**Product**
A floor-standing, six-axis hydraulic palletising arm with a side clamp and its own power pack.

**Who needs it, and why**
- A builder of packing lines for carton plants. Its customers now lift wide cartons by hand, two people to a carton.
- Its own fitters install and mend the machines with ordinary spanners, so seals, bearings and hoses must be trade sizes.

**Work**
- Payload 50 kg.
- Cartons 950 to 1,100 mm long and up to 200 mm high, held by their ends. Changing to another length may take ten minutes by hand.
- Set down 2,300 mm from the slew axis on a 150 mm pallet, and 1,850 mm out over a stack 1,600 mm high.
- Slew through 250°. A loaded 90° swing takes 3.5 s at most.
- Turn the carton 160° about the vertical, and tip it 40° either way.

**Site**
- Base within a 1,300 mm circle, on concrete, held by M20 anchors.
- Nothing behind the slew axis swings beyond 1,250 mm.
- At most 1,100 kg with oil.
- 400 V three-phase supply; pump motor rated 7.5 kW.
- Run from a console outside the fence, through one 24-pole plug.
- Dusty hall, 10 to 30 °C, two shifts.

**Safety**
- ISO 4413: arm and carton stay up if pressure fails or a hose bursts.
- EN 60204-1: the supply can be locked off.

**Business**
- 25 machines a year.
- Works cost under €60,000 each.
- The maker has its own machining, sheet-metal, tube, welding and paint shops. It buys castings, forgings, mouldings, rubber, gears, heat treatment, plating and electronics from regional suppliers.

## Design

**What the arm has to carry**

The worst pose is full reach at pallet height. I allow 26 kg for the clamp, 31 for the wrist, 50 for the forearm and 108 for the boom with its cylinders.
- Shoulder: 9.81 × (107 × 2.42 + 50 × 1.9 + 108 × 0.65) = 4.2 kN m.
- Elbow, forearm level: 9.81 × (107 × 1.27 + 50 × 0.55) = 1.6 kN m.
- Slew: about 1,200 kg m² with the arm out.

**1. The power pack rides on the turret**

A pack on the floor would send its main pressure and return hoses through a 250° slew. On the turret, only five small lines cross: mains, console cable, resolver lead and the slew motor's two hoses. Motor and pump, 92 kg at 0.8 m behind the axis, also give back 0.7 kN m of the arm's overturning moment. To keep the tail short, the motor stands across the top of the tank, not behind it.

**2. Slew by worm and slewing ring**

A rack on a 200 mm pinion travels 436 mm for 250°. With a piston at each end, its housing would be about 900 mm long, and the pedestal's foot is 730 across. A bought 50:1 worm reducer fits inside the cone and slides out through a hatch. A 400 mm four-point ring carries the turret, so the shaft carries torque only. The coupling slips at 1,400 N m, only 7% under the reducer's 1,500; its maker must confirm that the scatter stays within that.

**3. Twin boom beams with the elbow cylinder between them**

One box beam would push the cylinder outside and load the boom off centre. Two S355 tubes, 100 × 50 × 5, stand 90 mm apart. The cylinder's 84 mm heads pass with 3 mm on each side. The boom is 1,500 mm long and the forearm about 1,275 to the wrist.

**4. One cylinder bore for shoulder and elbow**

- The shoulder lifts by pulling: 2,155 mm² × 10 MPa = 21.5 kN. On its shortest lever, 299 mm, that is 6.4 kN m.
- The elbow pushes 31 kN on 168 mm, which is 5.2 kN m.

The elbow could manage with a 50 mm bore and would move faster. The cost aim decides for 63 mm on both: one head, cap, piston, gland and seal set. Only barrels, rods, tie rods and valves differ.

**5. Holding valves on the cylinders**

The counterbalance valves screw straight into the cylinders' loaded ports. The boom always leans forward, so one valve on the head is enough. The forearm passes through plumb and its load reverses, so the elbow has a twin valve on its cap. A steel pipe, 12 × 1.5, joins that valve to the head, and the reversed load is held through it. If a hose there burst while the forearm is past plumb, the forearm would swing out to plumb. Both ends sit on the same cylinder, so the pipe needn't flex. At the valve's 130 bar its wall bears 13 MPa × 4.5 / 1.5 = 39 MPa. Twin valves are flanged to the slew motor and the wrist actuators, and the clamp cylinder has a pilot check valve.

**6. Vane actuators in the wrist**

They drive their shafts directly, with no gears to wear in dust. The turn needs a single vane: 160° of travel, 10° of overrun and a 30° vane make 200°, and a double vane has less than 180° for each. Pitch and tilt fit double vanes, which give twice the torque.

**7. A clamp set by hand, with a short stroke**

A cylinder covering every length would make the beam longer and heavier. Instead the left jaw bolts at three places 50 mm apart, and the right jaw moves 150 mm. The gaps are 1,018–1,168, 968–1,118 and 918–1,068 mm. Closing at 50 bar gives 603 mm² × 5 MPa = 3.0 kN. I count on 1.5 kN after friction in seals and pads. With rubber at 0.5, two faces hold 1,500 N against the carton's 490 N.

**Need against drive**

| Axis | Needed | Rated |
|---|---|---|
| Slew | 1,050 N m to reach 55°/s in 1.1 s | 1,100 |
| Shoulder | 4,200 N m | 5,900 |
| Elbow | 1,600 N m | 4,800 |
| Pitch, carton tipped 40° and off centre | about 310 N m | 420 |
| Turn | about 120 N m | 210 |
| Tilt at 50° | about 150 N m | 420 |
| Clamp | 490 N on two faces at 0.5 | 1,500 N |

The elbow's pin loads its bronze bushes to about 14 MPa: 15.6 kN on 50 × 22 mm each. Taken as 35 mm rod over its whole 1,163 mm, the elbow cylinder buckles at 113 kN, against 34 kN at the 110 bar relief setting.

**Oil, hoses and cables**

- A 23 cm³ pump at 1,440 rpm gives 32 L/min. At 100 bar that is 5.3 kW, within the 7.5 kW motor.
- The five slew lines are tied edge on edge into a band. It rolls between the cone and a drum with a bend of R 71; mains cable and hoses must be types rated to flex that tightly.
- Rigid pipes run along boom and forearm, with hoses across the joints.
- Resolver leads from elbow and wrist run inside the far boom beam.

**Making**

- *Frames:* cut plate and sawn tube, welded. Castings would need patterns that 25 machines a year don't repay. Bearing seats are bored in line after welding, because welding moves them.
- *Pedestal cone:* one blank, cut with its windows and rolled.
- *Main pins and tilt shaft:* 42CrMo4, turned, induction hardened and ground.
- *Bushes and glands:* turned from phosphor bronze.
- *Cylinders:* drawn tube, honed; chromed C45 rods; heads milled from square bar.
- *Wrist yoke:* milled from a C45 block, so the seats for the turn bearings and the pitch trunnions are cut in one piece.
- *Manifold:* aluminium, cross-drilled, with eight ISO 4401-03 stations in place of separate pipework.
- *Tank and cabinets:* folded sheet; the cleanout cover is spun.
- *Bought:* slewing ring, reducer, hydraulic motor, coupling, resolvers, vane actuators, clamp cylinder, pump set, valves, filters, cooler and control gear.

**Assembly**

1. Weld the pedestal with its cable tray; cut the ring's and the reducer's seats true to each other.
2. Slide in the slew drive; fit drive shaft, coupling and slew resolver.
3. Fit the slewing ring with its cable drum, then the turret frame. Drop the turret spindle in from above.
4. Mount tank, pump set, filters, cooler, valve bank and electrical boxes, built on benches.
5. Pin the boom, both cylinders and the forearm.
6. Add the wrist, then the clamp on its tilt shaft.
7. Fit hoses and cables, flush, bleed, zero the resolvers and test under load.

For service, the turret spindle draws out upward with the turret in place. Once sensor stand, coupling, drive shaft and the hatch's cable clamp are out as well, the reducer leaves through the hatch.

**Check against the brief**

- Payload 50 kg: every axis has the torque for it; the structure is to be load-tested, and its welds' fatigue life at two shifts worked out before release.
- Carton lengths: met, 918 to 1,168 mm. Height: met, 232 mm from the jaws' lower edge to the sleeve's bolt.
- Ten-minute change: to be tested.
- Reach: met. The tool axis gets to 2,640 mm at pallet height and 2,120 with the jaws above a 1,600 mm stack. With the jaw at the best of its three settings a carton sits up to 142 mm off that axis, which leaves 2,498 and 1,978.
- Slew range: met, 280°. The 90° swing works out at 2.7 s with the arm out, before friction; 3.5 s needs only about 620 N m: to be tested.
- Turn and tip: met, 180° and 50° either way.
- Base: met, 1,130 mm, with holes for four M20 anchors. Tail: met, about 1,100 mm at the pump's hose.
- Mass: met on estimate, 833 kg dry and 885 with oil. Adding up the pieces gives nearer 930 dry and 980 with oil; the first machine will be weighed.
- Supply and motor rating: met, 400 V and 7.5 kW. Console plug: met, one of 24 poles.
- Hall at 30 °C: to be tested. The cooler sheds 150 W/K × 35 K = 5.3 kW with oil at 65 °C, less than non-stop full flow makes with the pump's losses. The work cycle's mean heat must be worked out, and the cooler enlarged if that is more.
- Dust: sealed bearings and wipers; to be tested over two shifts.
- ISO 4413 holding: the valves sit on the loaded ports, and the elbow's reversed load is held through a steel pipe, so no hose lies between a load and its valve; to be tested. Vane seals leak, so pitch and tilt can sag behind shut valves: the drift must be worked out, and brakes added if the carton won't stay up. A carton that yields loosens the shut-in clamp, which needs an accumulator unless 490 N of grip remains.
- Lock-off: met, at the mains inlet.
- Trade sizes: met for shaft and cylinder seals, rolling bearings and hoses. Missed for the bronze bushes, which are our own parts: they must become trade flanged bushes, with seats and gaps worked out to suit, and with new seats for the tilt shaft's wipers, which now sit in the bushes' collars. The two foam gaskets are our own parts too, but they are flat, 3 and 4 mm thick, so a fitter can cut new ones from trade sheet of oil-proof nitrile foam.
- 25 a year: no piece needs a mould or press tool, but the shops' hours aren't worked out yet.
- Works cost: not costed; parts and those hours must be priced against the €60,000. Welded frames, shared cylinder parts and bought actuators serve it.

**Trade-offs I accept**

- The worm doesn't lock. After an emergency stop the coupling slips up to 560 J / 1,400 N m = 23°, about a metre at the tool. The fence's gate must therefore stand at least 2 m outside all that arm and carton sweep: the slip lasts 2 × 23° / 55°/s = 0.84 s, in which a person walks 1.3 m at 1.6 m/s. The whole stopping time, with relay and valves, is to be measured, and the buyer has yet to say whether the site has that room.
- All axes share 32 L/min, so combined moves slow down. The boom also sinks more slowly than it lifts, at about 23°/s.
- The fixed jaw takes 60 mm beside the carton and the moving one more, so cartons can't be set end to end.


**Open points**

The model that follows doesn't have the trade bushes yet. They hold up its release, because their seats are bored into the frames. The forearm's root plates must also be cut back: if the elbow piston bottoms, they pass the boom by only about 3 mm, which welding can use up.

design.py (build123d, millimetres) builds the pieces and their assembly, and ends with product, the parts list, where each made piece names the folder of its shop programs. Its other words: bodies: what moves as one, the first standing still; joins: how the copies of a body hold; joints: a tree, each at 0 in the pose drawn; after: joints that move first; holds_by: the pair that keeps a setting, or hand, or load; stops: copies that meet at the end of a range; loops: pins that close a linkage; couples: gears, screws, belts and cables; cables: drawn only; order: each copy with the way it comes from, and how far; show: about six seconds of the product at work; stands: false if it is held, hung or bolted down; mounted: what a wall, door or bench holds; yearly: how many are made in a year; spec: the ratings, loads, sizes and flows of such a product; drives: what moves each axis; tools: tool points with their payload; unit: two parts of one bought reducer or screw. Part 1 of 7:

FILE: design.py
"""Six-axis hydraulic palletising arm with a side clamp and its own power pack."""

import math
from contextlib import contextmanager
from functools import cache

from build123d import *


# ---------------------------------------------------------------- axes
SHOULDER = Vector(-215, 0, 758)
BOOM_LENGTH, BOOM_LEAN = 1500, 12.5  # forward of the vertical
ELBOW_ANGLE = 49.5  # between boom and forearm
WRIST_ALONG, WRIST_DROP = 1272, 78  # pitch axis: along the forearm, and under its middle line
TOOL_TURN, TILT_DROP = 42, 210
WINDOW_BEARING = 215  # the way that the pedestal's windows face
SLEW_RANGE = (-105, 175)  # the cylinders' strokes give the boom 5 to 70 of lean and the elbow 40 to 125
PITCH_RANGE, TILT_SWING, TURN_SWING, CLAMP_STROKE = (-65, 35), 50, 90, 150

# ---------------------------------------------------------------- pedestal and slew drive
DISC_D, DISC_T = 1130, 20
DISC_CHAMFER = 1
ANCHOR_D, ANCHOR_RADIUS, ANCHOR_BEARINGS = 22, 318, (-11, 11, 156, 204)  # for M20 floor anchors, set from straight above through the lower window and the hatch
CONE_FOOT_D, CONE_TOP_D, CONE_H, CONE_T, CONE_SEAM = 730, 425, 556, 8, 0.2
CONE_SLOPE = math.atan2((CONE_FOOT_D - CONE_TOP_D) / 2, CONE_H - 2)
WINDOWS = [(185, 350, 522, 6, 0), (185, 103, 212, 15, 0)]  # width, sill, head, corner, bearing
HATCH = (60, 212, 15, 180)  # angle, head, corner, bearing; open at the foot: the reducer slides in and out with its motor
FLANGE_D, FLANGE_BORE, FLANGE_T, FLANGE_RIM = 480, 316, 24, 1  # the rim stands round the ring's milled seat
FLANGE_TOP = DISC_T + CONE_H + FLANGE_T
RING_D, RING_RACE, RING_BORE, RING_H, RING_STEP = 400, 312, 220, 50, 5
RING_OUTER_PCD, RING_INNER_PCD, RING_SCREWS = 360, 256, 16
STOP_RADIUS, STOP_BEARING, HOME_BEARING, HOME_RADIUS = 240, sum(SLEW_RANGE) / 2, 163, 226  # the stop stands in the middle of the dog's dead sector
STOP_BLOCK, STOP_SPLAY, STOP_BASE, STOP_EAR = (60, 50), 26, 82, (286, 52, 120)  # bar; its faces' slant and offset; the flange's ear: reach, half widths
BUFFER, BUFFER_SCREWS = (70, 48, 115), [(-16, 0), (16, 0)]
DOG_W, DOG_H, DOG_T, DOG_CARRIER_W, DOG_CARRIER_T = 70, 44, 25, 140, 20
WORM_OFFSET, WORM_HEIGHT, WORM_FACE, WORM_RATIO, REDUCER_H = 110, 65, -95, 50, 130
REDUCER_FEET = [(112, -30), (-112, -30), (122, 45), (-122, 45)]
REDUCER_SEAT, REDUCER_PILOT, SPIGOT_PLAY = (300, 1), (100, 5), 0.05  # diameter and depth; both are cut true to the slewing ring's seat
REDUCER_AT = DISC_T - REDUCER_SEAT[1]
SLEW_MOTOR_SCREWS, SLEW_MOTOR_PAD = 66, (42, 72)  # the brake valve's seat: out from the motor's axis, and along it
SPINDLE_D, SPINDLE_BODY_D, SPINDLE_FOOT, SPINDLE_PLAY, SPINDLE_HEAD = 55, 60, 28, 0.03, 6
COUPLING_AT, COUPLING_D, COUPLING_L, SHAFT_GAP = 420, 150, 150, 6
SHRINK_DISC, WHEEL_NECK, CLAMP_BITE = (68, 115, 30, 86), 36, 0.04  # bore, outside, width, bolt circle
LOCKING_BUSH = (65, 45, 98, 16, 80)  # seat, length, flange, its height, screw circle
SLEW_SENSOR_AT, SLEW_SENSOR_H, SLEW_SENSOR_SCREWS = 520, 28, [(-30, 35), (-30, -35)]
STAND_FOOT_SCREWS, STAND_WEB, STAND_TOE, STAND_W, STAND_WAIST, STAND_T = [(-73, 40), (-73, -40)], -92, -60, 104, 56, 5
INLET_AT, CONSOLE_AT, DISC_EARTH_AT, INLET_SCREWS = (430, 148), (430, 212), (520, 160), [(0, 62), (0, -62)]  # radius and bearing, on each side of the hatch
HOME_BOX_BEARING, HOME_BOX_RADIUS, HOME_BOX_AT, HOME_BOX_SCREWS = 185, 240, 520, [(0, -6), (0, 30)]
HOME_LEAD_D, HOME_CLIP_AT = 10, (245, -50)  # its clip on the disc, inside the cone: radius and bearing

# ---------------------------------------------------------------- cable way through the slew
SLEW_BAND, HATCH_LINES = (6, 10, 14, 12, 12), (14, 10, HOME_LEAD_D)  # resolver, console, mains and two hoses, from below; mains, console and home switch
LINE_CLAMP, LINE_MARGIN, LINE_GAP, HATCH_CLAMP_RADIUS = 25, 12, 1, 345
TRAY_AT, TRAY_T, TRAY_SPAN, TRAY_GAP = 240, 3, (-105, 50), 3  # its top, between the windows; bearings; round the drum's lip
DRUM_R, DRUM_H, DRUM_SEAM, DRUM_LIP_R = 116, 82, 0.5, 150
DRUM_TONGUE, DRUM_FORK, DRUM_FORK_AT = 100, 72, 250  # the tongue that it hangs by, and the opening in that: angles, height
HANGER_BEARING, HANGER_SPAN, HANGER_PITCH = 112.5, 130, 5 * 360 / RING_SCREWS
TRAY_POST_AT, DRUM_POST_BEARING = (271, 45), 52  # radius and bearing
BAND_INNER, BAND_OUTER, BAND_BEND_BEARING, BAND_LIFT = 126, 268, -42, 3
STAND_CLIPS, CLIP_REACH, CLIP_BAND = (110, 300), 12, (10, 1.6)  # above the stand's foot; from a clip's screw to its line; its width and thickness

# ---------------------------------------------------------------- turret
NECK_D, NECK_T, FLOOR_T = 300, 24.5, 20
NECK_BORE, NECK_SPIGOT = 208, 5.5
FLOOR_AT = FLANGE_TOP + RING_H + NECK_T
FLOOR_TOP = FLOOR_AT + FLOOR_T
FLOOR_FRONT, FLOOR_REAR = -150, 520
HUB_D, HUB_H, HUB_AT = 100, 70, FLOOR_AT - 10
CABLE_HOLES, CABLE_HOLE_D = [(0, 84), (-67, 50)], 44
HOSE_WAYS, LEAD_WAYS = ((12, 8.5, 0), (12, -8.5, 0)), ((6, -2, -14), (10, -9, -2), (14, 5, 7))  # through those holes: diameter, x, y
NOSE_R, NOSE_T, NOSE_INNER, NOSE_END = 75, 25, 125, -115
RAIL_H, RAIL_W, RAIL_T, RAIL_Y, RAIL_TOP, RAIL_FRONT, RAIL_REAR = 160, 60, 10, 255, 820, 212, 968
WING_SPLAY = math.atan2(RAIL_Y - NOSE_INNER - NOSE_T, RAIL_FRONT - NOSE_END)
WING_L = (RAIL_FRONT - NOSE_END - RAIL_T * math.sin(WING_SPLAY)) / math.cos(WING_SPLAY)
CROSS_TUBES, CROSS_AT = (660, 935), 740
COOLER_SIZE, COOLER_SCREWS, COOLER_SEAT = (320, 320, 100), (-90, 90), 10
COOLER_AT = Vector(sum(CROSS_TUBES) / 2, -28, CROSS_AT - 50)
SHOULDER_ANCHOR = Vector(130, 0, 1005)
BRACKET_FRONT, BRACKET_REAR, BRACKET_R, BRACKET_FACE_H = 88, 505, 42, 262
CARRIER = (100, 40, 8)  # channel: height, flange, wall
CARRIER_SPAN, CARRIER_SCREWS = (-75, 395), [(x, CROSS_AT + z) for x in (-50, 370) for z in (-26, 26)]

# ---------------------------------------------------------------- pivots
PIN_D, PIN_PLAY, PIN_PROUD, STUB_D, STUB_IN = 50, 0.05, 9, 12, 16
BOSS_D, CROSS_PIN_D, BUSH_D, THRUST_T, END_PLAY = 80, 10, 60, 3, 0.1
BUSH_FIT, WELD_PLAY, SHIM_T = 0.08, 0.5, 1  # a bush is bored wide by its interference, and closes to size in its seat
RETAINER_D, RETAINER_T, RETAINER_PCD, SEAL_D = 94, 8, 80, 68
CAP_FLANGE, CAP_H = 12, 62
SENSOR_D, SENSOR_H, SENSOR_SCREWS = 66, 48, [(27, 0), (-27, 0)]
FORK_INNER, FORK_T = 45, 12
EYE_PIN_D, EYE_PIN_END, CLIP_GROOVE_D, CLIP_T = 30, 6, 28.6, 1.5  # DIN 471
FORK_BORE, EYE_COLLAR = 37, (44, 3)  # for the spacers, which go in from outside
EYE_BEARING = (47, 18, 22)  # GE30: outside, outer ring, inner ring
EYE_SEAT = EYE_BEARING[0] - 0.03  # a light press, which leaves the ball free

# ---------------------------------------------------------------- arm cylinders
BORE, BARREL_D, ROD_D, BLOCK, TIE_PITCH = 63, 75, 35, 84, 62
CAP_EYE_L, CAP_EYE_R, CAP_EYE_T, CAP_T, HEAD_T, SPIGOT = 65, 40, 25, 40, 50, 14
CAP_GALLERY, PORT_AT, TIE_DEPTH, ROD_PLAY = 40, 16, 22, 0.06
CAP_BORE, HEAD_BORE, CUSHION_L, CUSHION_PLAY, OVERTRAVEL = 50, 42, 20, 0.15, 5  # the piston's noses close these bores at the stroke's ends
GLAND_D, GLAND_L, GLAND_NOSE, GLAND_FIT, LIP_D, GLAND_PLATE_T = 50, 23, 13, 0.07, 44, 8
ROD_SEAL, WIPER, PISTON_SEAL = (43, 6, 5), (40, 4, 29), (53, 8, 50)  # groove: diameter, width, place
GLAND_RING, STUD_RING_SEAT = (46, 3.1, 14.5), (25.4, 1.5)  # for O-rings 46 x 2.5 and 20 x 2, the second a face seal
ROD_NECK, ROD_FLATS, EYE_LOCK_AT, SEAL_RAMP = (33, 12), 30, 14, 15  # the flats lie on a neck that the seals pass over
PISTON_L, PISTON_POCKET, PISTON_STUD, PISTON_STUD_L = 90, (44, 45), 20, 72
ROD_EYE_L, ROD_EYE_R, ROD_EYE_W, ROD_EYE_T, EYE_LIP, ROD_STUD, ROD_STUD_L = 85, 38, 50, 40, 43, 24, 32
O_RING_CORD, BARREL_RING, BARREL_MOUTH = 2.5, (59, 3.2, 7), 65.5  # the groove in each spigot, for O-ring 59 x 2.5
SHOULDER_STROKE, SHOULDER_CLOSED, ELBOW_STROKE, ELBOW_CLOSED = 443, 942, 400, 763  # as the controller works them; the overtravel lies beyond
HOLDING_PIPE, PIPE_SOCKET, STUD_END, BANJO_END, BANJO_H = (12, 1.5), 16, 30, 34, 32  # from the elbow's holding valve to its head: diameter and wall; its depth in the fittings, their reach along it, the banjo's height
G1_8, G1_4, G3_8, G1_2, G1 = (9.728, 0.907), (13.157, 1.337), (16.662, 1.337), (20.955, 1.814), (33.249, 2.309)  # ISO 228 pipe threads: diameter, pitch

# ---------------------------------------------------------------- boom and forearm: x across the link, z along it
BEAM = (100, 50, 5, 7)  # depth, width, wall, corner
BEAM_FOOT, BEAM_TOP, BEAM_CAP_T = -55, 1300, 10
BEAM_Y = FORK_INNER + BEAM[1] / 2
BOOM_SIDE = FORK_INNER + BEAM[1]
FOOT_BOSS_INNER, FOOT_PIN_Y, BEAM_CABLE_AT, BEAM_CABLE_D = 39, -109, 335, 26
BEAM_WAYS = ((6, 6, 0), (6, 0, 6), (6, -6, 0), (6, 0, -6))  # the resolvers' leads in that hole's grommet: diameter, x, y
CAP_SLOT, CAP_SLOT_AT, CAP_WAYS = (44, 12), (17, 12), tuple((6, 8.5 * (k - 1.5), 0) for k in range(4))
TIP_R, TIP_T = 65, 25
TIP_INNER = BOOM_SIDE - TIP_T
TIE_PLATE, FOOT_PLATE, PLATE_T = (240, 432), (-50, 36), 6
DOUBLER, TIP_STRAP, DOUBLER_W = (992, 1190), (1252, 1400), 86
LUG_OUT, LUG_R, LUG_FOOT, SHOULDER_LUG_AT, ELBOW_LUG_AT = 95, 36, 170, 1120, 482
PIPE_D, PIPE_WALL, PIPE_PROUD, HOSE_D = 10, 2, 10, 12
PIPE_THREAD, PIPE_THREAD_L, PIPE_NUT, UNION_L, UNION_HEXAGON, UNION_BORE, UNION_CONE = (12, 1.5), 10, 8, 21, (12, 4), 4, (8.1, 12)  # ISO 8434-1 L6; the cone's mouth and half angle
PIPE_SET, PIPE_SET_R, PIPE_SET_AT, PIPE_SET_L = 20, 20, 2, 20  # one end of a forearm pipe: angle, radius, start beyond the bracket, straight
CLAMP_T, LINER_T, LINER_GRIP, LINER_PITCH = 10, 11, 0.4, 22  # the pipes lie between rubber combs, which a bar presses into a bracket
BOOM_PIPE_AT, BOOM_PIPE_SPAN, BOOM_BAR_END = (85, 88), (215, 1288), 165
FOREARM = (90, 90, 5, 8)
FOREARM_SPAN, FOREARM_SIDE = (55, 1095), FOREARM[1] / 2
ROOT_R, ROOT_TOP, ROOT_END, ELBOW_LEVER, LEVER_R = 55, 55, 315, (-100, 280), 38
ROOT_KNEE = 165  # where the lever leaves the plate's edge: clear of the boom's beams when the elbow's piston bottoms
GUIDE, GUIDE_SPAN, STAY_AT, STAY_L, STAY_SCREWS = (40, 50, 5, 7), (-125, 115), -45, 125, [(-28, 0), (-14, 0)]
STAY_FOOT, PUNCH_D = 36, 12
GUIDE_BAR_T, STRAP_T, HOSE_TIE, HOSE_TIE_PITCH = 10, 4, Vector(-731, 0, 2330), 14
ARM_GRIP_AT, ARM_WAYS = 1058, ((6, 10, -9), (6, 10, 0), (6, 10, 9))
ARM_PIPES, ARM_PIPE_PITCH, ARM_PIPE_OUT, ARM_PIPE_SPAN = 8, 17, 67, (318, 934)
CHEEK_EDGES, CHEEK_START, CHEEK_T, CHEEK_INNER, CHEEK_END, JOGGLE_AT, JOGGLE, JOGGLE_R = (-70, 30), 945, 8, 87, 65, 1100, 32, 10
CHEEK_SCREWS, CHEEK_PAD_T = [(12, 965), (-16, 1022), (-44, 1079)], 16
DOWEL_D, CHEEK_DOWELS, CASE_DOWEL_D, CASE_DOWELS = 10, [(-44, 975), (12, 1062)], 6, [(21, 39), (-21, -39)]  # they carry the wrist's torques
DOWEL_OVERSIZE, CASE_DOWEL_SEAT = 0.01, 5.98  # an ISO 8734 pin is m6; an undersize dowel reamer makes its seat a press fit
CASE_DOWEL_PLAY, CASE_DOWEL_DEPTH, CASE_DOWEL_SLOT = 0.03, 13, 7  # the pitch actuator slides onto its dowels by a hole and a slot

# ---------------------------------------------------------------- wrist: insides
VANE_CASE, VANE_SCREWS, VANE_L, VANE_CHAMBER, VANE_W, VANE_HUB = 92, 72, 90, 76, 50, 42
VANE_ARC, VANE_OVERRUN = 30, 5  # each vane meets its stop post so far beyond the range
WRIST_SHAFT, WRIST_BEARING, PITCH_BEARING_W, WRIST_SHOULDER = 30, (62, 16), 20, 38  # 7206 B for the turn; 2206 for the pitch
TURN_PAD, PITCH_PAD, TILT_PAD = (0, 24, 0), (0, 45, 90), (-12, 72, 90)  # the holding valve's seat: across and along the case, turned by
WRIST_VALVE, WRIST_VALVE_PORTS, WRIST_VALVE_SCREWS = (64, 38, 23), [(-16, 0), (16, 0)], [(0, -13), (0, 13)]
WRIST_SEAT = WRIST_BEARING[0] - 0.02
WRIST_KEY = (8, 7, 56, 4)  # DIN 6885 A
HOUSING_T, HOUSING_LIP_D = 23, 54
YOKE_W, YOKE_GAP, YOKE_BOTTOM, YOKE_SEAT, YOKE_TOP, YOKE_LIP = 140, 96, -72, -27, 42, 5
TRUNNION_FLANGE, TRUNNION_PCD, TRUNNION_SCREWS, TRUNNION_PILOT, TRUNNION_END = (76, 8), 56, 6, (25, 5), 182
END_COLLAR = (45, 10)  # on the idle trunnion's end
TURN_FLANGE_T, TURN_NUT, TURN_CUP_H = 10, 20, 22
BOX_TOP, BOX_L, BOX_W, BOX_TOP_T, BOX_SIDE_T, BOX_APRON, BOX_NOSE_R = -84, 176, 110, 10, 15, 100, 20
TILT_BUSH_D, TILT_COLLAR_D, TILT_LUG_INNER, TILT_LUG_T, TILT_LUG_R, TILT_PIN_D, TILT_PLAY = 46, 54, 100, 20, 32, 8, 0.04
TILT_BUSH_FIT, TILT_WIDE_D, TILT_WIPER = 0.06, 38, (5, 4, 5.5)  # the journal at the end where the shaft goes in; a wiper's groove: larger by, width, place
TILT_STEP_R, KEYSEAT_R = 1, 0.5  # inside corners of the hardened tilt shaft
TILT_BRACKET_OUT, TILT_BRACKET_UP, TILT_BRACKET_SCREWS = 146, 68, [(14, 96), (-14, 96)]
TILT_SLEEVE_D, SLEEVE_CLIP_AT = 12, (-25, 80)  # the tilt resolver's lead hangs from the pitch actuator's end cap: across and along the case

# ---------------------------------------------------------------- clamp: x along the beam, from the turn axis
CLAMP_BEAM, CLAMP_DROP, CLAMP_SPAN = (60, 60, 3, 6), 140, (-492, 590)
CLAMP_PORTS, CLAMP_PORT_D, CLAMP_ROD_END, CLAMP_HOLES = (-146, 140), 24, 206, (-420, -370, -320)
SLIDE, SLIDE_PLUG_T, PAD, PAD_SINK, PAD_PLACES = (45, 45, 5, 7), 12, (50, 30, 4.35), 8.4, (251, 408)  # the pads are faced to suit the beam's bore
ROD_COUPLING = (32, 32, 12)  # diameter, length, depth of the rod in it
PAD_SCREWS, SPACER_D, SLEEVE_SPACER = [(-14, 0), (14, 0)], 18, 10
SLEEVE, SLEEVE_SPAN, SLEEVE_SCREW, SLEEVE_PAD = (73, 73, 6, 8), (-502, -372), -392, (30, 40, 8)  # the sleeve's thick wall takes the post's welds
SLEEVE_SCREW_L = 25
POST, POST_FOOT, POST_CAP_T, POST_RIB = (44, 60, 5, 7), -256, 3, (10, 12)
POST_WINDOW_PLAY, RIB_GAP = 0.4, 6  # round the slide; between slide and rib, for the weld
JAW, JAW_TOP, JAW_T, RUBBER_T = (160, 240), -42, 6, 10

# ---------------------------------------------------------------- power pack
TANK_W, TANK_BOTTOM, TANK_T, TANK_R, DECK_T, DECK_INNER = 190, 338, 3, 6, 8, -140
TANK_OUTER, DECK_TOP = -RAIL_Y - TANK_W, RAIL_TOP + DECK_T
DECK_SCREWS, DECK_SCREW_Y = (232, 400, 620, 770, 950), -222
COVER_AT, COVER_D, COVER_RISE, COVER_T, CLEANOUT_D, GASKET_T, CROSSBAR = (680, 628), 300, 34, 3, 250, 4, (300, 40, 15)
COVER_SEAT, SEAL_WASHER_T, PLUG_BOSS = 2.7, 1.5, (30, 6)  # the foam gasket is squeezed by a third
COVER_CROWN, COVER_BRIM, COVER_BEND, COVER_PLUG = 30, 132, 30, (-75, 105)  # plug: bearing, radius
GAUGE_AT, GAUGE_PITCH = (924, 678), 127
PLUG_PAD, PAD_PLUGS, WALL_PLUG, FRONT_PLUGS = (322, 376, 431, 716), [(338, 544), (338, 457)], (490, 580), [(-356, 800), (-356, 742)]
TANK_STRIP, STRIP_PLUGS, STRIP_T = (476, 956, 346, 370), (512, 672, 850), 5
KEEL, KEEL_SPAN, KEEL_Y, BAFFLE_AT = (88, 64, 4), (192, 960), -328, 470
SUCTION_AT, RETURN_AT, CASE_DRAIN_AT, SOCKET_D, SOCKET_L = (860, 410), (400, 520), (540, 570), 48, 24
BREATHER_AT, LEVEL_AT, THERMO_AT = (590, -290), (450, -410), (222, -300)
MOTOR_AT, MOTOR_CENTRE, MOTOR_FEET, MOTOR_FOOT_AT = Vector(805, -100, 1008), 132, (216, 140), 89  # IEC 132, on the nearer holes of its double-drilled feet
MOTOR_FACE_PCD, BELL_L, PUMP_SCREWS = 165, 135, 146  # IEC B14 face, SAE B pump flange
RISER_W, RISER_T, RISER_SPAN = 50, 10, (-368, -146)
FILTERS_AT, FILTER_SCREWS = (880, 720), 96
MANIFOLD, MANIFOLD_AT, STATIONS, STATION_PITCH = (80, 446, 115), Vector(505, -5, 1015), 8, 52
VALVE_SCREWS = [(-21.5, -15.5), (19, -16.25), (19, 16.25), (-21.5, 15.5)]  # ISO 4401-03
VALVE_PT, VALVE_AB, OIL_WAY, OIL_SLANT, WORK_PORTS = 10.4, 8.75, 7.5, 14, (14, 42)
STATION_VALVES = {0: "Relief valve", 3: "Turn valve", 6: "Small valve", 7: "Small valve"}  # the spools of turn, tilt and pitch are sized to their actuators
LARGE_STATIONS = (1, 4)  # the elbow's and the shoulder's valves have G3/8 ports, the others G1/4
GALLERY_X, GALLERY_DEPTH, GALLERY_BORE, MANIFOLD_SCREWS = 21, 64, 19.15, [(-25, -105), (25, -105)]
VALVE_H, PILOT_H, LEG_T, LEG_FOOT, LEG_DROP, LEG_SCREWS = 58, 62, 6, 60, 93, [(-24, 44), (24, 44)]
JUNCTION, JUNCTION_AT, JUNCTION_FEET, SHEET_T = (100, 185, 92), Vector(300, -252, DECK_TOP + 10), [(0, 65), (0, -65)], 2
JUNCTION_GLANDS = {"Conduit gland": (32, 22), "Small conduit gland": (20, 12), "Power gland": (25, 14), "Signal gland": (20, 10), "Fan gland": (16, 8),  # thread, cable
                   "Harness elbow": (25, 16), "Thermostat elbow": (16, 8)}
JUNCTION_ENTRIES = [("Conduit gland", "near", 22, 27), ("Small conduit gland", "near", 28, 68), ("Thermostat elbow", "front", -48, 62),  # wall, along it, height
                    ("Power gland", "back", 14, 26), ("Signal gland", "back", 50, 26), ("Fan gland", "back", 62, 60), ("Harness elbow", "far", -18, 30), ("Harness elbow", "far", 22, 30)]
GLAND_NUTS, GLAND_ELBOW = {32: "Conduit nut", 25: "M25 gland nut", 20: "Small conduit nut", 16: "M16 gland nut"}, (4, 24, 14)  # an elbow's hexagon, bend radius and cap
SEAL_T, SEAL_GAP, SEAL_W = 3, 2, 10  # foam in both boxes, squeezed by a third
CABINET, CABINET_AT, LID_LIP, LID_PLAY = (500, 188, 552), Vector(158, RAIL_Y + CARRIER[1], 651), 14, 4
HINGE_AXIS, HINGE_YS, LEAF_SCREWS, LATCH_AXIS, DOOR_SWING = (262, 180), (-200, 200), (-10, 10), -265, 110
WALL_SCREW_Z, DOOR_SCREW_X = 160, 232
PANEL, PANEL_OFF, PANEL_SCREWS = (450, 510), 14, [(x, y) for x in (-208, 208) for y in (-238, 238)]
DIN_RAILS, EARTH_AT, LID_EARTH_AT = (178, 40, -192), (-238, -120), (205, -110)
CARD, CARD_HOLES, CARDS_AT, CARD_OFF = (100, 76, 1.6), (90, 66), [(-162 + 108 * k, -90) for k in range(4)], 10
CARD_PLUGS = [(7, 31), (10, -30), (-31, -30)]  # logic, coils, supply
ENTRY_AT, ENTRY_WINDOW, ENTRY_SCREWS = (100, -90), (76, 190), [(0, 108), (0, -108)]
ENTRY_HOLES = [(x, y) for y in (-72, -36, 0, 36, 72) for x in (-18, 18)]
SENSOR_GLAND, ISOLATOR_AT, STOP_BUTTON_AT = (92, 222), (140, 85), (170, 90)

SCREW_HEADS = {3: (5.5, 2.5), 4: (7, 3), 5: (8.5, 4), 6: (10, 5), 8: (13, 6), 10: (16, 8), 12: (18, 10), 16: (24, 14)}  # ISO 4762: head, key
HEXAGONS = {6: (10, 4, 5.2), 8: (13, 5.3, 6.8), 10: (16, 6.4, 8.4), 12: (18, 7.5, 10.8), 20: (30, 12.5, 18)}  # flats, head, nut
CLINCH = {4: (5.4, 7.9), 5: (6.4, 8.7)}  # self-clinching nuts: hole, body
EDGE_BREAK = 0.4  # x 45 degrees, on the open cut edges of pieces too large to tumble: milled on plates, by hand on shells and long sections
CLEAR = {3: 3.4, 4: 4.5, 5: 5.5, 6: 6.6, 8: 9, 10: 11, 12: 13.5, 16: 17.5}

X, Y, Z = Vector(1, 0, 0), Vector(0, 1, 0), Vector(0, 0, 1)
STANDING, HANGING = (Align.CENTER, Align.CENTER, Align.MIN), (Align.CENTER, Align.CENTER, Align.MAX)
CUT = Mode.SUBTRACT


# ---------------------------------------------------------------- features that many pieces share

def aim(point=(0, 0, 0), z=Z, x=None):
    """A place at that point, with its Z along z."""
    return Plane(point, x_dir=x or (Y if abs(Vector(z).X) > 0.9 else X - Vector(z) * X.dot(Vector(z))), z_dir=z).location


def polar(radius, angle):
    return radius * math.cos(math.radians(angle)), radius * math.sin(math.radians(angle))


def on_circle(d, count, start=0):
    return [polar(d / 2, start + 360 * k / count) for k in range(count)]


def on_square(pitch, other=None):
    return [(sx * pitch / 2, sy * (other or pitch) / 2) for sx in (-1, 1) for sy in (-1, 1)]


def holes(d, points=((0, 0),), on=Location(), depth=None):
    """Holes into the face that lies at on; right through, if they have no depth."""
    with Locations(*[on * Pos(*p) for p in points]):
        Cylinder(d / 2, depth or 4000, align=HANGING if depth else Align.CENTER, mode=CUT)


def lead_in(d, on=Location(), size=1):
    """A chamfer at the mouth of a hole in the face that lies at on."""
    with Locations(on):
        Cone(d / 2 - size, d / 2 + size, 2 * size, align=HANGING, mode=CUT)


def bosses(d, height, points=((0, 0),), on=Location()):
    with Locations(*[on * Pos(*p) for p in points]):
        Cylinder(d / 2, height, align=STANDING)


def block(x, y, z, mode=Mode.ADD):
    """A box between the given ends."""
    with Locations((sum(x) / 2, sum(y) / 2, sum(z) / 2)):
        Box(abs(x[1] - x[0]), abs(y[1] - y[0]), abs(z[1] - z[0]), mode=mode)


def hexagon(flats, height, on=Location(), mode=Mode.ADD):
    extrude(on * Face(Wire.make_polygon(on_circle(flats / math.cos(math.pi / 6), 6))), height, dir=Plane(on).z_dir, mode=mode)


def outline(*points, plane=Plane.XY):
    """A sketch through the points; a third number rounds that corner."""
    face = Face(Wire.make_polygon([p[:2] for p in points]))
    for p in points:
        if len(p) > 2:
            face = face.fillet_2d(p[2], [min(face.vertices(), key=lambda v: math.dist((v.X, v.Y), p[:2]))])
    return plane * (face if face.normal_at().Z > 0 else -face)


def turned(*points):
    """The half section (radius, z) of a round piece."""
    return outline(*points, plane=Plane.XZ)


def sector(inner, outer, middle, span, z0, z1, mode=Mode.ADD):
    revolve(turned((inner, z0), (outer, z0), (outer, z1), (inner, z1)).rotate(Axis.Z, middle - span / 2), revolution_arc=span, mode=mode)


def ring_section(bore, d, length, edge=0.5):
    r, big = bore / 2, d / 2
    return turned((r + edge, 0), (big - edge, 0), (big, edge), (big, length - edge), (big - edge, length), (r + edge, length), (r, length - edge), (r, edge))


def folded(points, t, radius, plane=Plane.XY):
    """The section of a bent strip whose right side runs through the points."""
    path = [Vector(p) for p in points]
    lefts = [Z.cross(b - a).normalized() for a, b in zip(path, path[1:])]
    other = [path[0] + lefts[0] * t, *(p + (a + b) * (t / (1 + a.dot(b))) for p, a, b in zip(path[1:], lefts, lefts[1:])), path[-1] + lefts[-1] * t]
    leftward = [a.cross(b).Z > 0 for a, b in zip(lefts, lefts[1:])]
    side = lambda line, radii: [(line[0].X, line[0].Y), *((p.X, p.Y, r) for p, r in zip(line[1:], radii)), (line[-1].X, line[-1].Y)]
    return outline(*side(path, [radius + t * k for k in leftward]), *side(other, [radius + t * (not k) for k in leftward])[::-1], plane=plane)


def tube_section(size, plane=Plane.XY):
    w, h, wall, corner = size
    with BuildSketch(plane) as section:
        RectangleRounded(w, h, corner)
        RectangleRounded(w - 2 * wall, h - 2 * wall, corner - wall, mode=CUT)
    return section.sketch


def channel_section(w, h, wall, plane=Plane.XY):
    return outline((-w / 2, 0), (w / 2, 0), (w / 2, h), (w / 2 - wall, h), (w / 2 - wall, wall), (wall - w / 2, wall), (wall - w / 2, h), (-w / 2, h), plane=plane)


def hull(centre, radius, first, last, *between):
    """A sketch with a round end: from first along a tangent, anticlockwise round the circle, to last and back."""
    def touch(point, hand):
        reach = Vector(point) - Vector(centre)
        return Vector(centre) + reach.normalized().rotate(Axis.Z, hand * math.degrees(math.acos(radius / reach.length))) * radius
    with BuildSketch() as sketch:
        with BuildLine():
            Polyline(touch(last, -1), last, *between, first, touch(first, 1))
            TangentArc(touch(first, 1), touch(last, -1), tangent=touch(first, 1) - Vector(first))
        make_face()
    return sketch.sketch


def keyseat(d, key, middle, length=None):
    """The seat of a parallel key on the +X side of a shaft along Z."""
    with BuildSketch(Plane.YZ.offset(d / 2 - key[3])) as seat:
        with Locations((0, middle)):
            SlotOverall(length or key[2], key[0], rotation=90)
    extrude(seat.sketch, key[1], mode=CUT)


def keyway_top(d, key):
    return d / 2 + key[1] - key[3] + 0.3


def keyway(d, key, ends):
    block((0, keyway_top(d, key)), (-key[0] / 2, key[0] / 2), ends, CUT)


def make_flat(w, h, t, corner=2):
    with BuildPart() as plate:
        with BuildSketch():
            RectangleRounded(w, h, corner)
        extrude(amount=t)
    return plate.part


def make_ring(bore, d, length, edge=0.5):
    with BuildPart() as ring:
        revolve(ring_section(bore, d, length, edge))
    return ring.part


@cache
def make_sleeve(bore, d, length):
    with BuildPart() as sleeve:
        Cylinder(d / 2, length, align=STANDING)
        holes(bore)
    return sleeve.part


# ---------------------------------------------------------------- pedestal

INLET_PLACE, CONSOLE_PLACE, DISC_EARTH_PLACE, HOME_CLIP_PLACE = (Rot(0, 0, bearing) * Pos(radius, 0, DISC_T) for radius, bearing in (INLET_AT, CONSOLE_AT, DISC_EARTH_AT, HOME_CLIP_AT))


def line_clamp_length(lines):
    return 2 * LINE_MARGIN + sum(lines) + (len(lines) - 1) * LINE_GAP


def line_places(lines):
    """How far from a clamp's end each of its lines lies."""
    return [LINE_MARGIN + sum(lines[:k]) + k * LINE_GAP + d / 2 for k, d in enumerate(lines)]


def line_screws(lines):
    return [(LINE_MARGIN / 2, 0), (line_clamp_length(lines) - LINE_MARGIN / 2, 0)]


HATCH_CLAMP_PLACE = Rot(0, 0, HATCH[3]) * Pos(HATCH_CLAMP_RADIUS, -line_clamp_length(HATCH_LINES) / 2, DISC_T) * Rot(0, 0, 90)


@cache
def make_base_disc():
    with BuildPart() as disc:
        Cylinder(DISC_D / 2, DISC_T, align=STANDING)
        chamfer(disc.edges().sort_by(Axis.Z)[-1], DISC_CHAMFER)
        holes(REDUCER_SEAT[0], on=Pos(0, 0, DISC_T), depth=REDUCER_SEAT[1])
        holes(REDUCER_PILOT[0])
        holes(5, line_screws(HATCH_LINES), HATCH_CLAMP_PLACE, 10)
        holes(4, on=HOME_CLIP_PLACE, depth=8)
        holes(12, REDUCER_FEET)
        holes(6, INLET_SCREWS, INLET_PLACE)
        holes(6, INLET_SCREWS, CONSOLE_PLACE)
        holes(6, on=DISC_EARTH_PLACE)
        holes(ANCHOR_D, [polar(ANCHOR_RADIUS, b) for b in ANCHOR_BEARINGS])
    return disc.part


def on_cone(height, out=0):
    """(radius, z) on the middle of the cone's wall, or so far outside it."""
    radius = CONE_FOOT_D / 2 - CONE_T / 2 / math.cos(CONE_SLOPE) - (height - CONE_T * math.sin(CONE_SLOPE)) * math.tan(CONE_SLOPE)
    return radius + out * math.cos(CONE_SLOPE), height + out * math.sin(CONE_SLOPE)


CONE_ENDS = (CONE_T / 2 * math.sin(CONE_SLOPE), CONE_H - CONE_T / 2 * math.sin(CONE_SLOPE))


def cone_window(width, sill, head, corner, bearing):
    """What a window takes out of the cone; its edges stand square to the wall."""
    with BuildPart() as window:
        revolve(turned(on_cone(sill, -12), on_cone(sill, 12), on_cone(head, 12), on_cone(head, -12)).rotate(Axis.Z, -45), revolution_arc=90)
        for hand in (1, -1):
            low, middle, high = (Vector(math.sqrt(on_cone(z)[0] ** 2 - width ** 2 / 4), hand * width / 2, z) for z in (sill, (sill + head) / 2, head))
            normal = Vector(middle.X, middle.Y).normalized() + Z * math.tan(CONE_SLOPE)
            split(bisect_by=Plane(middle, z_dir=normal.cross(high - low) * hand))
        fillet(window.edges().filter_by(lambda e: e.length < 30), corner)
    return window.part.rotate(Axis.Z, bearing)


def cone_hatch(angle, head, corner, bearing):
    """Its sides run along the cone's straight lines."""
    with BuildPart() as hatch:
        revolve(turned(on_cone(-30, -12), on_cone(-30, 12), on_cone(head, 12), on_cone(head, -12)).rotate(Axis.Z, bearing - angle / 2), revolution_arc=angle)
        fillet(hatch.edges().filter_by(lambda e: e.length < 30), corner)
    return hatch.part


@cache
def make_cone():
    """Rolled from one blank."""
    with BuildPart() as cone:  # the seam, whose weld is ground flush, runs through the windows
        wall = turned(*(on_cone(z, out) for z, out in zip(CONE_ENDS, (-CONE_T / 2,) * 2)), *(on_cone(z, CONE_T / 2) for z in CONE_ENDS[::-1]))
        revolve(wall.rotate(Axis.Z, CONE_SEAM / 2), revolution_arc=360 - CONE_SEAM)
        for window in WINDOWS:
            add(cone_window(*window), mode=CUT)
        add(cone_hatch(*HATCH), mode=CUT)
    return cone.part


HOME_AT, RING_SEAT_D = polar(HOME_RADIUS, HOME_BEARING), RING_D + 0.2  # the rim centres the ring
FLANGE_SCREWS = [polar(HOME_RADIUS, bearing) for bearing in (100, 216, 278)]  # they close the holes by which the flange is held for milling


@cache
def make_top_flange():
    with BuildPart() as flange:
        reach, tip, root = STOP_EAR
        Cylinder(FLANGE_D / 2, FLANGE_T + FLANGE_RIM, align=STANDING)
        extrude(outline((RING_D / 2, -root), (reach, -tip, 6), (reach, tip, 6), (RING_D / 2, root)).rotate(Axis.Z, STOP_BEARING), FLANGE_T + FLANGE_RIM)
        holes(RING_SEAT_D, on=Pos(0, 0, FLANGE_T + FLANGE_RIM), depth=FLANGE_RIM)
        holes(FLANGE_BORE)
        holes(16, on_circle(RING_OUTER_PCD, RING_SCREWS, 180 / RING_SCREWS))
        holes(12, [HOME_AT])
        holes(8, FLANGE_SCREWS)
    return flange.part


STOP_MIDDLE = Vector(STOP_RADIUS, -STOP_BASE).rotate(Axis.Z, STOP_SPLAY)  # of a buffer's seat: out from the slew axis, and along the block
STOP_SEATS = [aim((hand * STOP_MIDDLE.Y, 0, 0), (*polar(1, slant), 0), (*polar(1, slant + 90), 0)) for hand, slant in ((1, STOP_SPLAY), (-1, 180 - STOP_SPLAY))]


@cache
def make_stop_block():
    """Lies along X, with +Y toward the slew axis; a buffer stands on each slanted end."""
    with BuildPart() as stop:
        half, slant = STOP_BLOCK[0] / 2, STOP_BLOCK[0] / 2 * math.tan(math.radians(STOP_SPLAY))
        long, short = STOP_MIDDLE.Y + slant, STOP_MIDDLE.Y - slant
        extrude(outline((-long, -half), (long, -half), (short, half), (-short, half)), STOP_BLOCK[1] / 2, both=True)
        for seat in STOP_SEATS:
            holes(8, BUFFER_SCREWS, seat, 16)
    return stop.part


HOME_PLATE_DROP = DISC_T + CONE_H - HOME_BOX_AT


@cache
def make_switch_plate():
    with BuildPart() as plate:
        extrude(outline((-22, -18, 4), (22, -18, 4), (22, HOME_PLATE_DROP), (-22, HOME_PLATE_DROP)), PLATE_T)
        holes(5, HOME_BOX_SCREWS)
    return plate.part


LOWER_SHAFT_L, UPPER_SHAFT_AT = COUPLING_AT - SHAFT_GAP / 2 - SPINDLE_FOOT, COUPLING_AT + SHAFT_GAP / 2
LOWER_SHAFT_BODY = (REDUCER_AT + REDUCER_H + WHEEL_NECK + 1 - SPINDLE_FOOT, COUPLING_AT - COUPLING_L / 2 - SPINDLE_FOOT)
UPPER_SHAFT_L = HUB_AT + HUB_H + LOCKING_BUSH[3] + SPINDLE_HEAD - UPPER_SHAFT_AT
SPINDLE_R = (SPINDLE_D - SPINDLE_PLAY) / 2


@cache
def make_drive_shaft():
    """Plain seats for the shrink discs of reducer and coupling."""
    with BuildPart() as shaft:
        r, body, (low, high) = SPINDLE_R, SPINDLE_BODY_D / 2, LOWER_SHAFT_BODY
        revolve(turned((0, 0), (r - 1, 0), (r, 1), (r, low), (body, low), (body, high), (r, high), (r, LOWER_SHAFT_L - 1), (r - 1, LOWER_SHAFT_L), (0, LOWER_SHAFT_L)))
    return shaft.part


@cache
def make_turret_spindle():
    """Goes down through hub, resolver and coupling, and is drawn out by its M12 hole while the turret stays on."""
    with BuildPart() as shaft:
        r, head, neck = SPINDLE_R, SPINDLE_BODY_D / 2, UPPER_SHAFT_L - SPINDLE_HEAD
        revolve(turned((0, 0), (r - 1, 0), (r, 1), (r, neck), (head, neck), (head, UPPER_SHAFT_L), (0, UPPER_SHAFT_L)))
        holes(12, on=Pos(0, 0, UPPER_SHAFT_L), depth=24)
    return shaft.part


STAND_H = SLEW_SENSOR_AT - REDUCER_AT - REDUCER_H
STAND_CLIP_SEATS = [aim((STAND_WEB, -CLIP_REACH, z), -X, Y) for z in STAND_CLIPS]


@cache
def make_sensor_stand():
    """Reaches round the coupling to hold the slew resolver's case; it is stiff only against turning."""
    with BuildPart() as stand:
        extrude(folded([(48, STAND_H), (STAND_WEB, STAND_H), (STAND_WEB, 0), (STAND_TOE, 0)], STAND_T, STAND_T, Plane.XZ), STAND_W / 2, both=True)
        for hand in (1, -1):  # lets a driver down to the foot's screws
            block((STAND_WEB, STAND_TOE), (hand * STAND_WAIST / 2, hand * STAND_W), (STAND_H - 40, STAND_H), CUT)
        holes(SPINDLE_BODY_D + 10)
        holes(5, SLEW_SENSOR_SCREWS)
        holes(CLEAR[8], STAND_FOOT_SCREWS)
        for seat in STAND_CLIP_SEATS:
            holes(4, on=seat, depth=STAND_T)
    return stand.part


# ---------------------------------------------------------------- cable way: a band of five lines rolls between the cone's wall and a drum that turns with the turret

TRAY_R = round(on_cone(TRAY_AT - DISC_T)[0] - CONE_T / 2 / math.cos(CONE_SLOPE) - 0.1, 1)
DRUM_BORE, DRUM_TOP = 2 * (DRUM_R - TRAY_T), FLANGE_TOP + RING_STEP - PLATE_T - TRAY_AT
HANGER_SCREWS = [polar(RING_INNER_PCD / 2, hand * HANGER_PITCH / 2) for hand in (-1, 1)]


@cache
def make_cable_tray():
    """Welded into the cone; the band's outer run and its bend lie on it."""
    with BuildPart() as tray:
        sector(DRUM_LIP_R + TRAY_GAP, TRAY_R, sum(TRAY_SPAN) / 2, TRAY_SPAN[1] - TRAY_SPAN[0], 0, TRAY_T)
    return tray.part


@cache
def make_cable_drum():
    """Shuts the band off from coupling and stand. The lines climb its tongue, and go in through the fork."""
    with BuildPart() as drum:
        sector(DRUM_BORE / 2, DRUM_R, 0, 360 - DRUM_SEAM, 0, DRUM_H)
        sector(DRUM_BORE / 2, DRUM_R, 0, DRUM_TONGUE, DRUM_H, DRUM_TOP)
        sector(DRUM_BORE / 2 - 1, DRUM_R + 1, 0, DRUM_FORK, DRUM_FORK_AT, DRUM_TOP, CUT)
    return drum.part


@cache
def make_drum_lip():
    """Carries the band's inner run."""
    return make_sleeve(DRUM_BORE, 2 * DRUM_LIP_R, TRAY_T)


@cache
def make_drum_hanger():
    """Screwed under the slewing ring's inner ring."""
    with BuildPart() as hanger:
        sector(RING_BORE / 2 + 1, DRUM_LIP_R, 0, HANGER_SPAN, 0, PLATE_T)
        holes(CLEAR[16], HANGER_SCREWS)
    return hanger.part


@cache
def make_band_post():
    with BuildPart() as post:
        block((0, line_clamp_length(SLEW_BAND)), (-LINE_CLAMP / 2, LINE_CLAMP / 2), (0, PLATE_T))
        holes(5, line_screws(SLEW_BAND))
    return post.part


# ---------------------------------------------------------------- turret

INNER_SCREWS = on_circle(RING_INNER_PCD, RING_SCREWS, 180 / RING_SCREWS)
WING_HEEL = (NOSE_END + RAIL_T * math.sin(WING_SPLAY), NOSE_INNER + NOSE_T - RAIL_T * math.cos(WING_SPLAY))
WING_TOE, ROOT_GAP = (RAIL_FRONT, WING_HEEL[1] + WING_L * math.sin(WING_SPLAY)), 0.1


@cache
def make_turret_floor():
    with BuildPart() as floor:
        edge = [(FLOOR_FRONT, NOSE_INNER), (WING_HEEL[0], NOSE_INNER), (WING_HEEL[0], WING_HEEL[1] - ROOT_GAP), (RAIL_FRONT, WING_TOE[1] - ROOT_GAP),
                (RAIL_FRONT, RAIL_Y - RAIL_T), (FLOOR_REAR, RAIL_Y - RAIL_T)]
        extrude(outline(*edge, *[(x, -y) for x, y in edge[::-1]]), FLOOR_T)
        holes(HUB_D + 0.4)
        holes(CABLE_HOLE_D, CABLE_HOLES)
        holes(CLEAR[16], INNER_SCREWS)
    return floor.part

@cache
def make_turret_neck():
    """Its spigot centres the turret in the slewing ring."""
    with BuildPart() as neck:
        Cylinder(NECK_D / 2, NECK_T, align=STANDING)
        bosses(RING_BORE - SPIGOT_PLAY, NECK_SPIGOT, on=aim(z=-Z))
        chamfer(neck.edges().sort_by(Axis.Z)[0], 1)
        holes(NECK_BORE)
        holes(CLEAR[16], INNER_SCREWS)
    return neck.part


@cache
def make_turret_hub():
    with BuildPart() as hub:
        revolve(ring_section(LOCKING_BUSH[0], HUB_D, HUB_H, 1))
    return hub.part


@cache
def make_slew_dog():
    """Meets the buffers, and is the home switch's flag."""
    return make_flat(DOG_W, DOG_H, DOG_T)


@cache
def make_dog_carrier():
    """Reaches from the neck over the slewing ring."""
    with BuildPart() as carrier:
        root, tip = DOG_CARRIER_W / 2, STOP_RADIUS + DOG_W / 2 + 8
        extrude(outline((RING_BORE / 2, -root), (RING_D / 2, -root), (tip, -DOG_T, 6), (tip, DOG_T, 6), (RING_D / 2, root), (RING_BORE / 2, root)), DOG_CARRIER_T)
        holes(NECK_D + 0.2)
    return carrier.part


RETAINER_SCREWS = on_circle(RETAINER_PCD, 4, 45)


def bush_seat(radius, bearing):
    """A bush's seat, the retainer's four holes and the grease way."""
    holes(BUSH_D)
    lead_in(BUSH_D, Pos(0, 0, TIP_T))
    lead_in(BUSH_D, aim(z=-Z))
    holes(6, RETAINER_SCREWS)
    nipple = aim((*polar(radius, bearing), TIP_T / 2), (*polar(1, bearing), 0))
    holes(6, on=nipple, depth=8)
    holes(4, on=nipple, depth=radius - BUSH_D / 2 + 2)


@cache
def make_turret_nose():
    with BuildPart() as nose:
        extrude(hull((0, 0), NOSE_R, (NOSE_END - SHOULDER.X, NOSE_R), (NOSE_END - SHOULDER.X, -NOSE_R)), NOSE_T, dir=Z)
        bush_seat(NOSE_R, -90)
    return nose.part


@cache
def make_turret_wing():
    with BuildPart() as wing:
        extrude(outline((0, SHOULDER.Z - NOSE_R - 6), (WING_L, RAIL_TOP - RAIL_H - 6), (WING_L, RAIL_TOP - 4), (0, SHOULDER.Z + NOSE_R)), RAIL_T)
    return wing.part


FAR_LEG_Y = MANIFOLD_AT.Y + MANIFOLD[1] / 2
NEAR_LEG_Y = MANIFOLD_AT.Y - MANIFOLD[1] / 2
FILTER_HEIGHT = RAIL_TOP - 40


@cache
def make_tank_rail():
    """A channel along X, its web on y = 0 and its top on z = 0."""
    with BuildPart() as rail:
        extrude(channel_section(RAIL_H, RAIL_W, RAIL_T, Plane((RAIL_FRONT, 0, -RAIL_H / 2), x_dir=-Z, z_dir=X)), RAIL_REAR - RAIL_FRONT)
        holes(8, [(x, DECK_SCREW_Y + RAIL_Y) for x in DECK_SCREWS], depth=RAIL_T)
    return rail.part


@cache
def make_filter_rail():
    with BuildPart() as rail:
        extrude(channel_section(RAIL_H, RAIL_W, RAIL_T, Plane((RAIL_FRONT, 0, -RAIL_H / 2), x_dir=Z, z_dir=X)), RAIL_REAR - RAIL_FRONT)
        holes(8, [(x + side * FILTER_SCREWS / 2, RAIL_TOP - FILTER_HEIGHT) for x in FILTERS_AT for side in (-1, 1)], aim(z=Y), RAIL_T)
    return rail.part


@cache
def make_leg_pad():
    """Brings the far rail up to the deck's height under the valve bank."""
    with BuildPart() as pad:
        extrude(outline((-MANIFOLD[0] / 2, -10, 2), (MANIFOLD[0] / 2, -10, 2), (MANIFOLD[0] / 2, LEG_FOOT, 2), (-MANIFOLD[0] / 2, LEG_FOOT, 2)), DECK_T)
        holes(8, LEG_SCREWS)
    return pad.part


@cache
def make_cross_tube():
    with BuildPart() as tube:
        extrude(tube_section(BEAM), 2 * (RAIL_Y - RAIL_T))
        for y in COOLER_SCREWS:
            holes(6, on=aim((-BEAM[0] / 2, 0, RAIL_Y - RAIL_T + COOLER_AT.Y + y), -X), depth=BEAM[2] + 1)
    return tube.part


@cache
def make_box_carrier():
    with BuildPart() as carrier:
        extrude(channel_section(*CARRIER, Plane((CARRIER_SPAN[0], 0, 0), x_dir=Z, z_dir=X)), CARRIER_SPAN[1] - CARRIER_SPAN[0])
        holes(8, [(x, CROSS_AT - z) for x, z in CARRIER_SCREWS], aim(z=Y), CARRIER[2])
    return carrier.part


def fork_bore(point=(0, 0)):
    """The seat of an eye spacer."""
    holes(FORK_BORE, [point])
    lead_in(FORK_BORE, Pos(*point, FORK_T), 0.5)
    lead_in(FORK_BORE, aim((*point, 0), -Z), 0.5)


@cache
def make_bracket_side():
    with BuildPart() as side:
        foot = FLOOR_TOP - SHOULDER_ANCHOR.Z
        extrude(hull((0, 0), BRACKET_R, (BRACKET_REAR - SHOULDER_ANCHOR.X, foot + 12), (BRACKET_FRONT - SHOULDER_ANCHOR.X, foot), (BRACKET_REAR - SHOULDER_ANCHOR.X, foot)), FORK_T, dir=Z)
        fork_bore()
    return side.part


@cache
def make_bracket_face():
    return make_flat(2 * (FORK_INNER + FORK_T), BRACKET_FACE_H, RAIL_T)


# ---------------------------------------------------------------- pivots

def pin_section(half, stock=0):
    """A main pin between faces at -half and half; the resolver's stub is at +Z."""
    r, stub, end, tip = (PIN_D - PIN_PLAY) / 2 + stock, STUB_D / 2, half + PIN_PROUD, half + CAP_H + STUB_IN
    return turned((0, -end), (r - 1, -end), (r, 1 - end), (r, end - 1), (r - 1, end), (stub, end), (stub, tip - 0.5), (stub - 0.5, tip), (0, tip))


def make_main_pin(half, cross_pin):
    with BuildPart() as pin:
        revolve(pin_section(half))
        holes(CROSS_PIN_D, on=aim((0, 0, cross_pin), X))
    return pin.part


@cache
def make_shoulder_pin():
    return make_main_pin(NOSE_INNER + NOSE_T, FOOT_PIN_Y)


@cache
def make_elbow_pin():
    return make_main_pin(BOOM_SIDE, 0)


@cache
def make_pivot_bush():
    """Its flange takes the side load, and is faced to suit the gap between the welded parts. Grease runs round the outside to a hole."""
    with BuildPart() as bush:
        r, seat, flange, back, (low, high) = (PIN_D + BUSH_FIT) / 2, (BUSH_D + BUSH_FIT) / 2, BOSS_D / 2, END_PLAY - THRUST_T, (TIP_T / 2 - 2, TIP_T / 2 + 2)
        revolve(turned((r + 1, back), (flange - 1, back), (flange, back + 1), (flange, 0), (seat, 0), (seat, low), (seat - 1, low), (seat - 1, high), (seat, high), (seat, TIP_T - 1), (seat - 1, TIP_T),
                       (r + 1, TIP_T), (r, TIP_T - 1), (r, high), (r + 1, high), (r + 1, low), (r, low), (r, back + 1)))
        holes(3, on=aim((BUSH_D / 2 + 1, 0, TIP_T / 2), X), depth=8)
    return bush.part


@cache
def make_retainer():
    with BuildPart() as retainer:
        revolve(ring_section(SEAL_D, RETAINER_D, RETAINER_T))
        holes(CLEAR[6], RETAINER_SCREWS)
    return retainer.part


@cache
def make_sensor_cap():
    """The far retainer, which carries the resolver."""
    with BuildPart() as cap:
        flange, neck = RETAINER_D / 2, SENSOR_D / 2 + 1
        revolve(turned((SEAL_D / 2 + 0.5, 0), (flange, 0), (flange, CAP_FLANGE), (neck, CAP_FLANGE), (neck, CAP_H - 1), (neck - 1, CAP_H), (15, CAP_H), (15, 20), (26, 20),
                       (26, RETAINER_T), (SEAL_D / 2, RETAINER_T), (SEAL_D / 2, 0.5)))
        holes(CLEAR[6], RETAINER_SCREWS)
        holes(4, SENSOR_SCREWS, Pos(0, 0, CAP_H), 10)
    return cap.part


EYE_PIN_HALF = FORK_INNER + FORK_T + EYE_COLLAR[1] + WELD_PLAY


def eye_pin_section():
    r, groove, end = EYE_PIN_D / 2 - 0.01, CLIP_GROOVE_D / 2, EYE_PIN_HALF + EYE_PIN_END
    half = [(r, EYE_PIN_HALF), (groove, EYE_PIN_HALF), (groove, EYE_PIN_HALF + CLIP_T + 0.1), (r, EYE_PIN_HALF + CLIP_T + 0.1), (r, end - 1), (r - 1, end), (0, end)]
    return turned(*[(x, -z) for x, z in half[::-1]], *half)


@cache
def make_cylinder_pin():
    with BuildPart() as pin:
        revolve(eye_pin_section())
    return pin.part


@cache
def make_eye_spacer():
    """Hangs in the fork by its collar, which lies on z = 0, and reaches in to the eye's bearing."""
    with BuildPart() as spacer:
        r, seat, (collar, t), tip = EYE_PIN_D / 2 + 0.01, FORK_BORE / 2 - 0.02, EYE_COLLAR, EYE_BEARING[2] / 2 + WELD_PLAY / 2 - FORK_INNER - FORK_T
        revolve(turned((r + 1, tip), (seat - 1, tip), (seat, tip + 1), (seat, 0), (collar / 2, 0), (collar / 2, t), (r + 1, t), (r, t - 1), (r, tip + 1)))
    return spacer.part
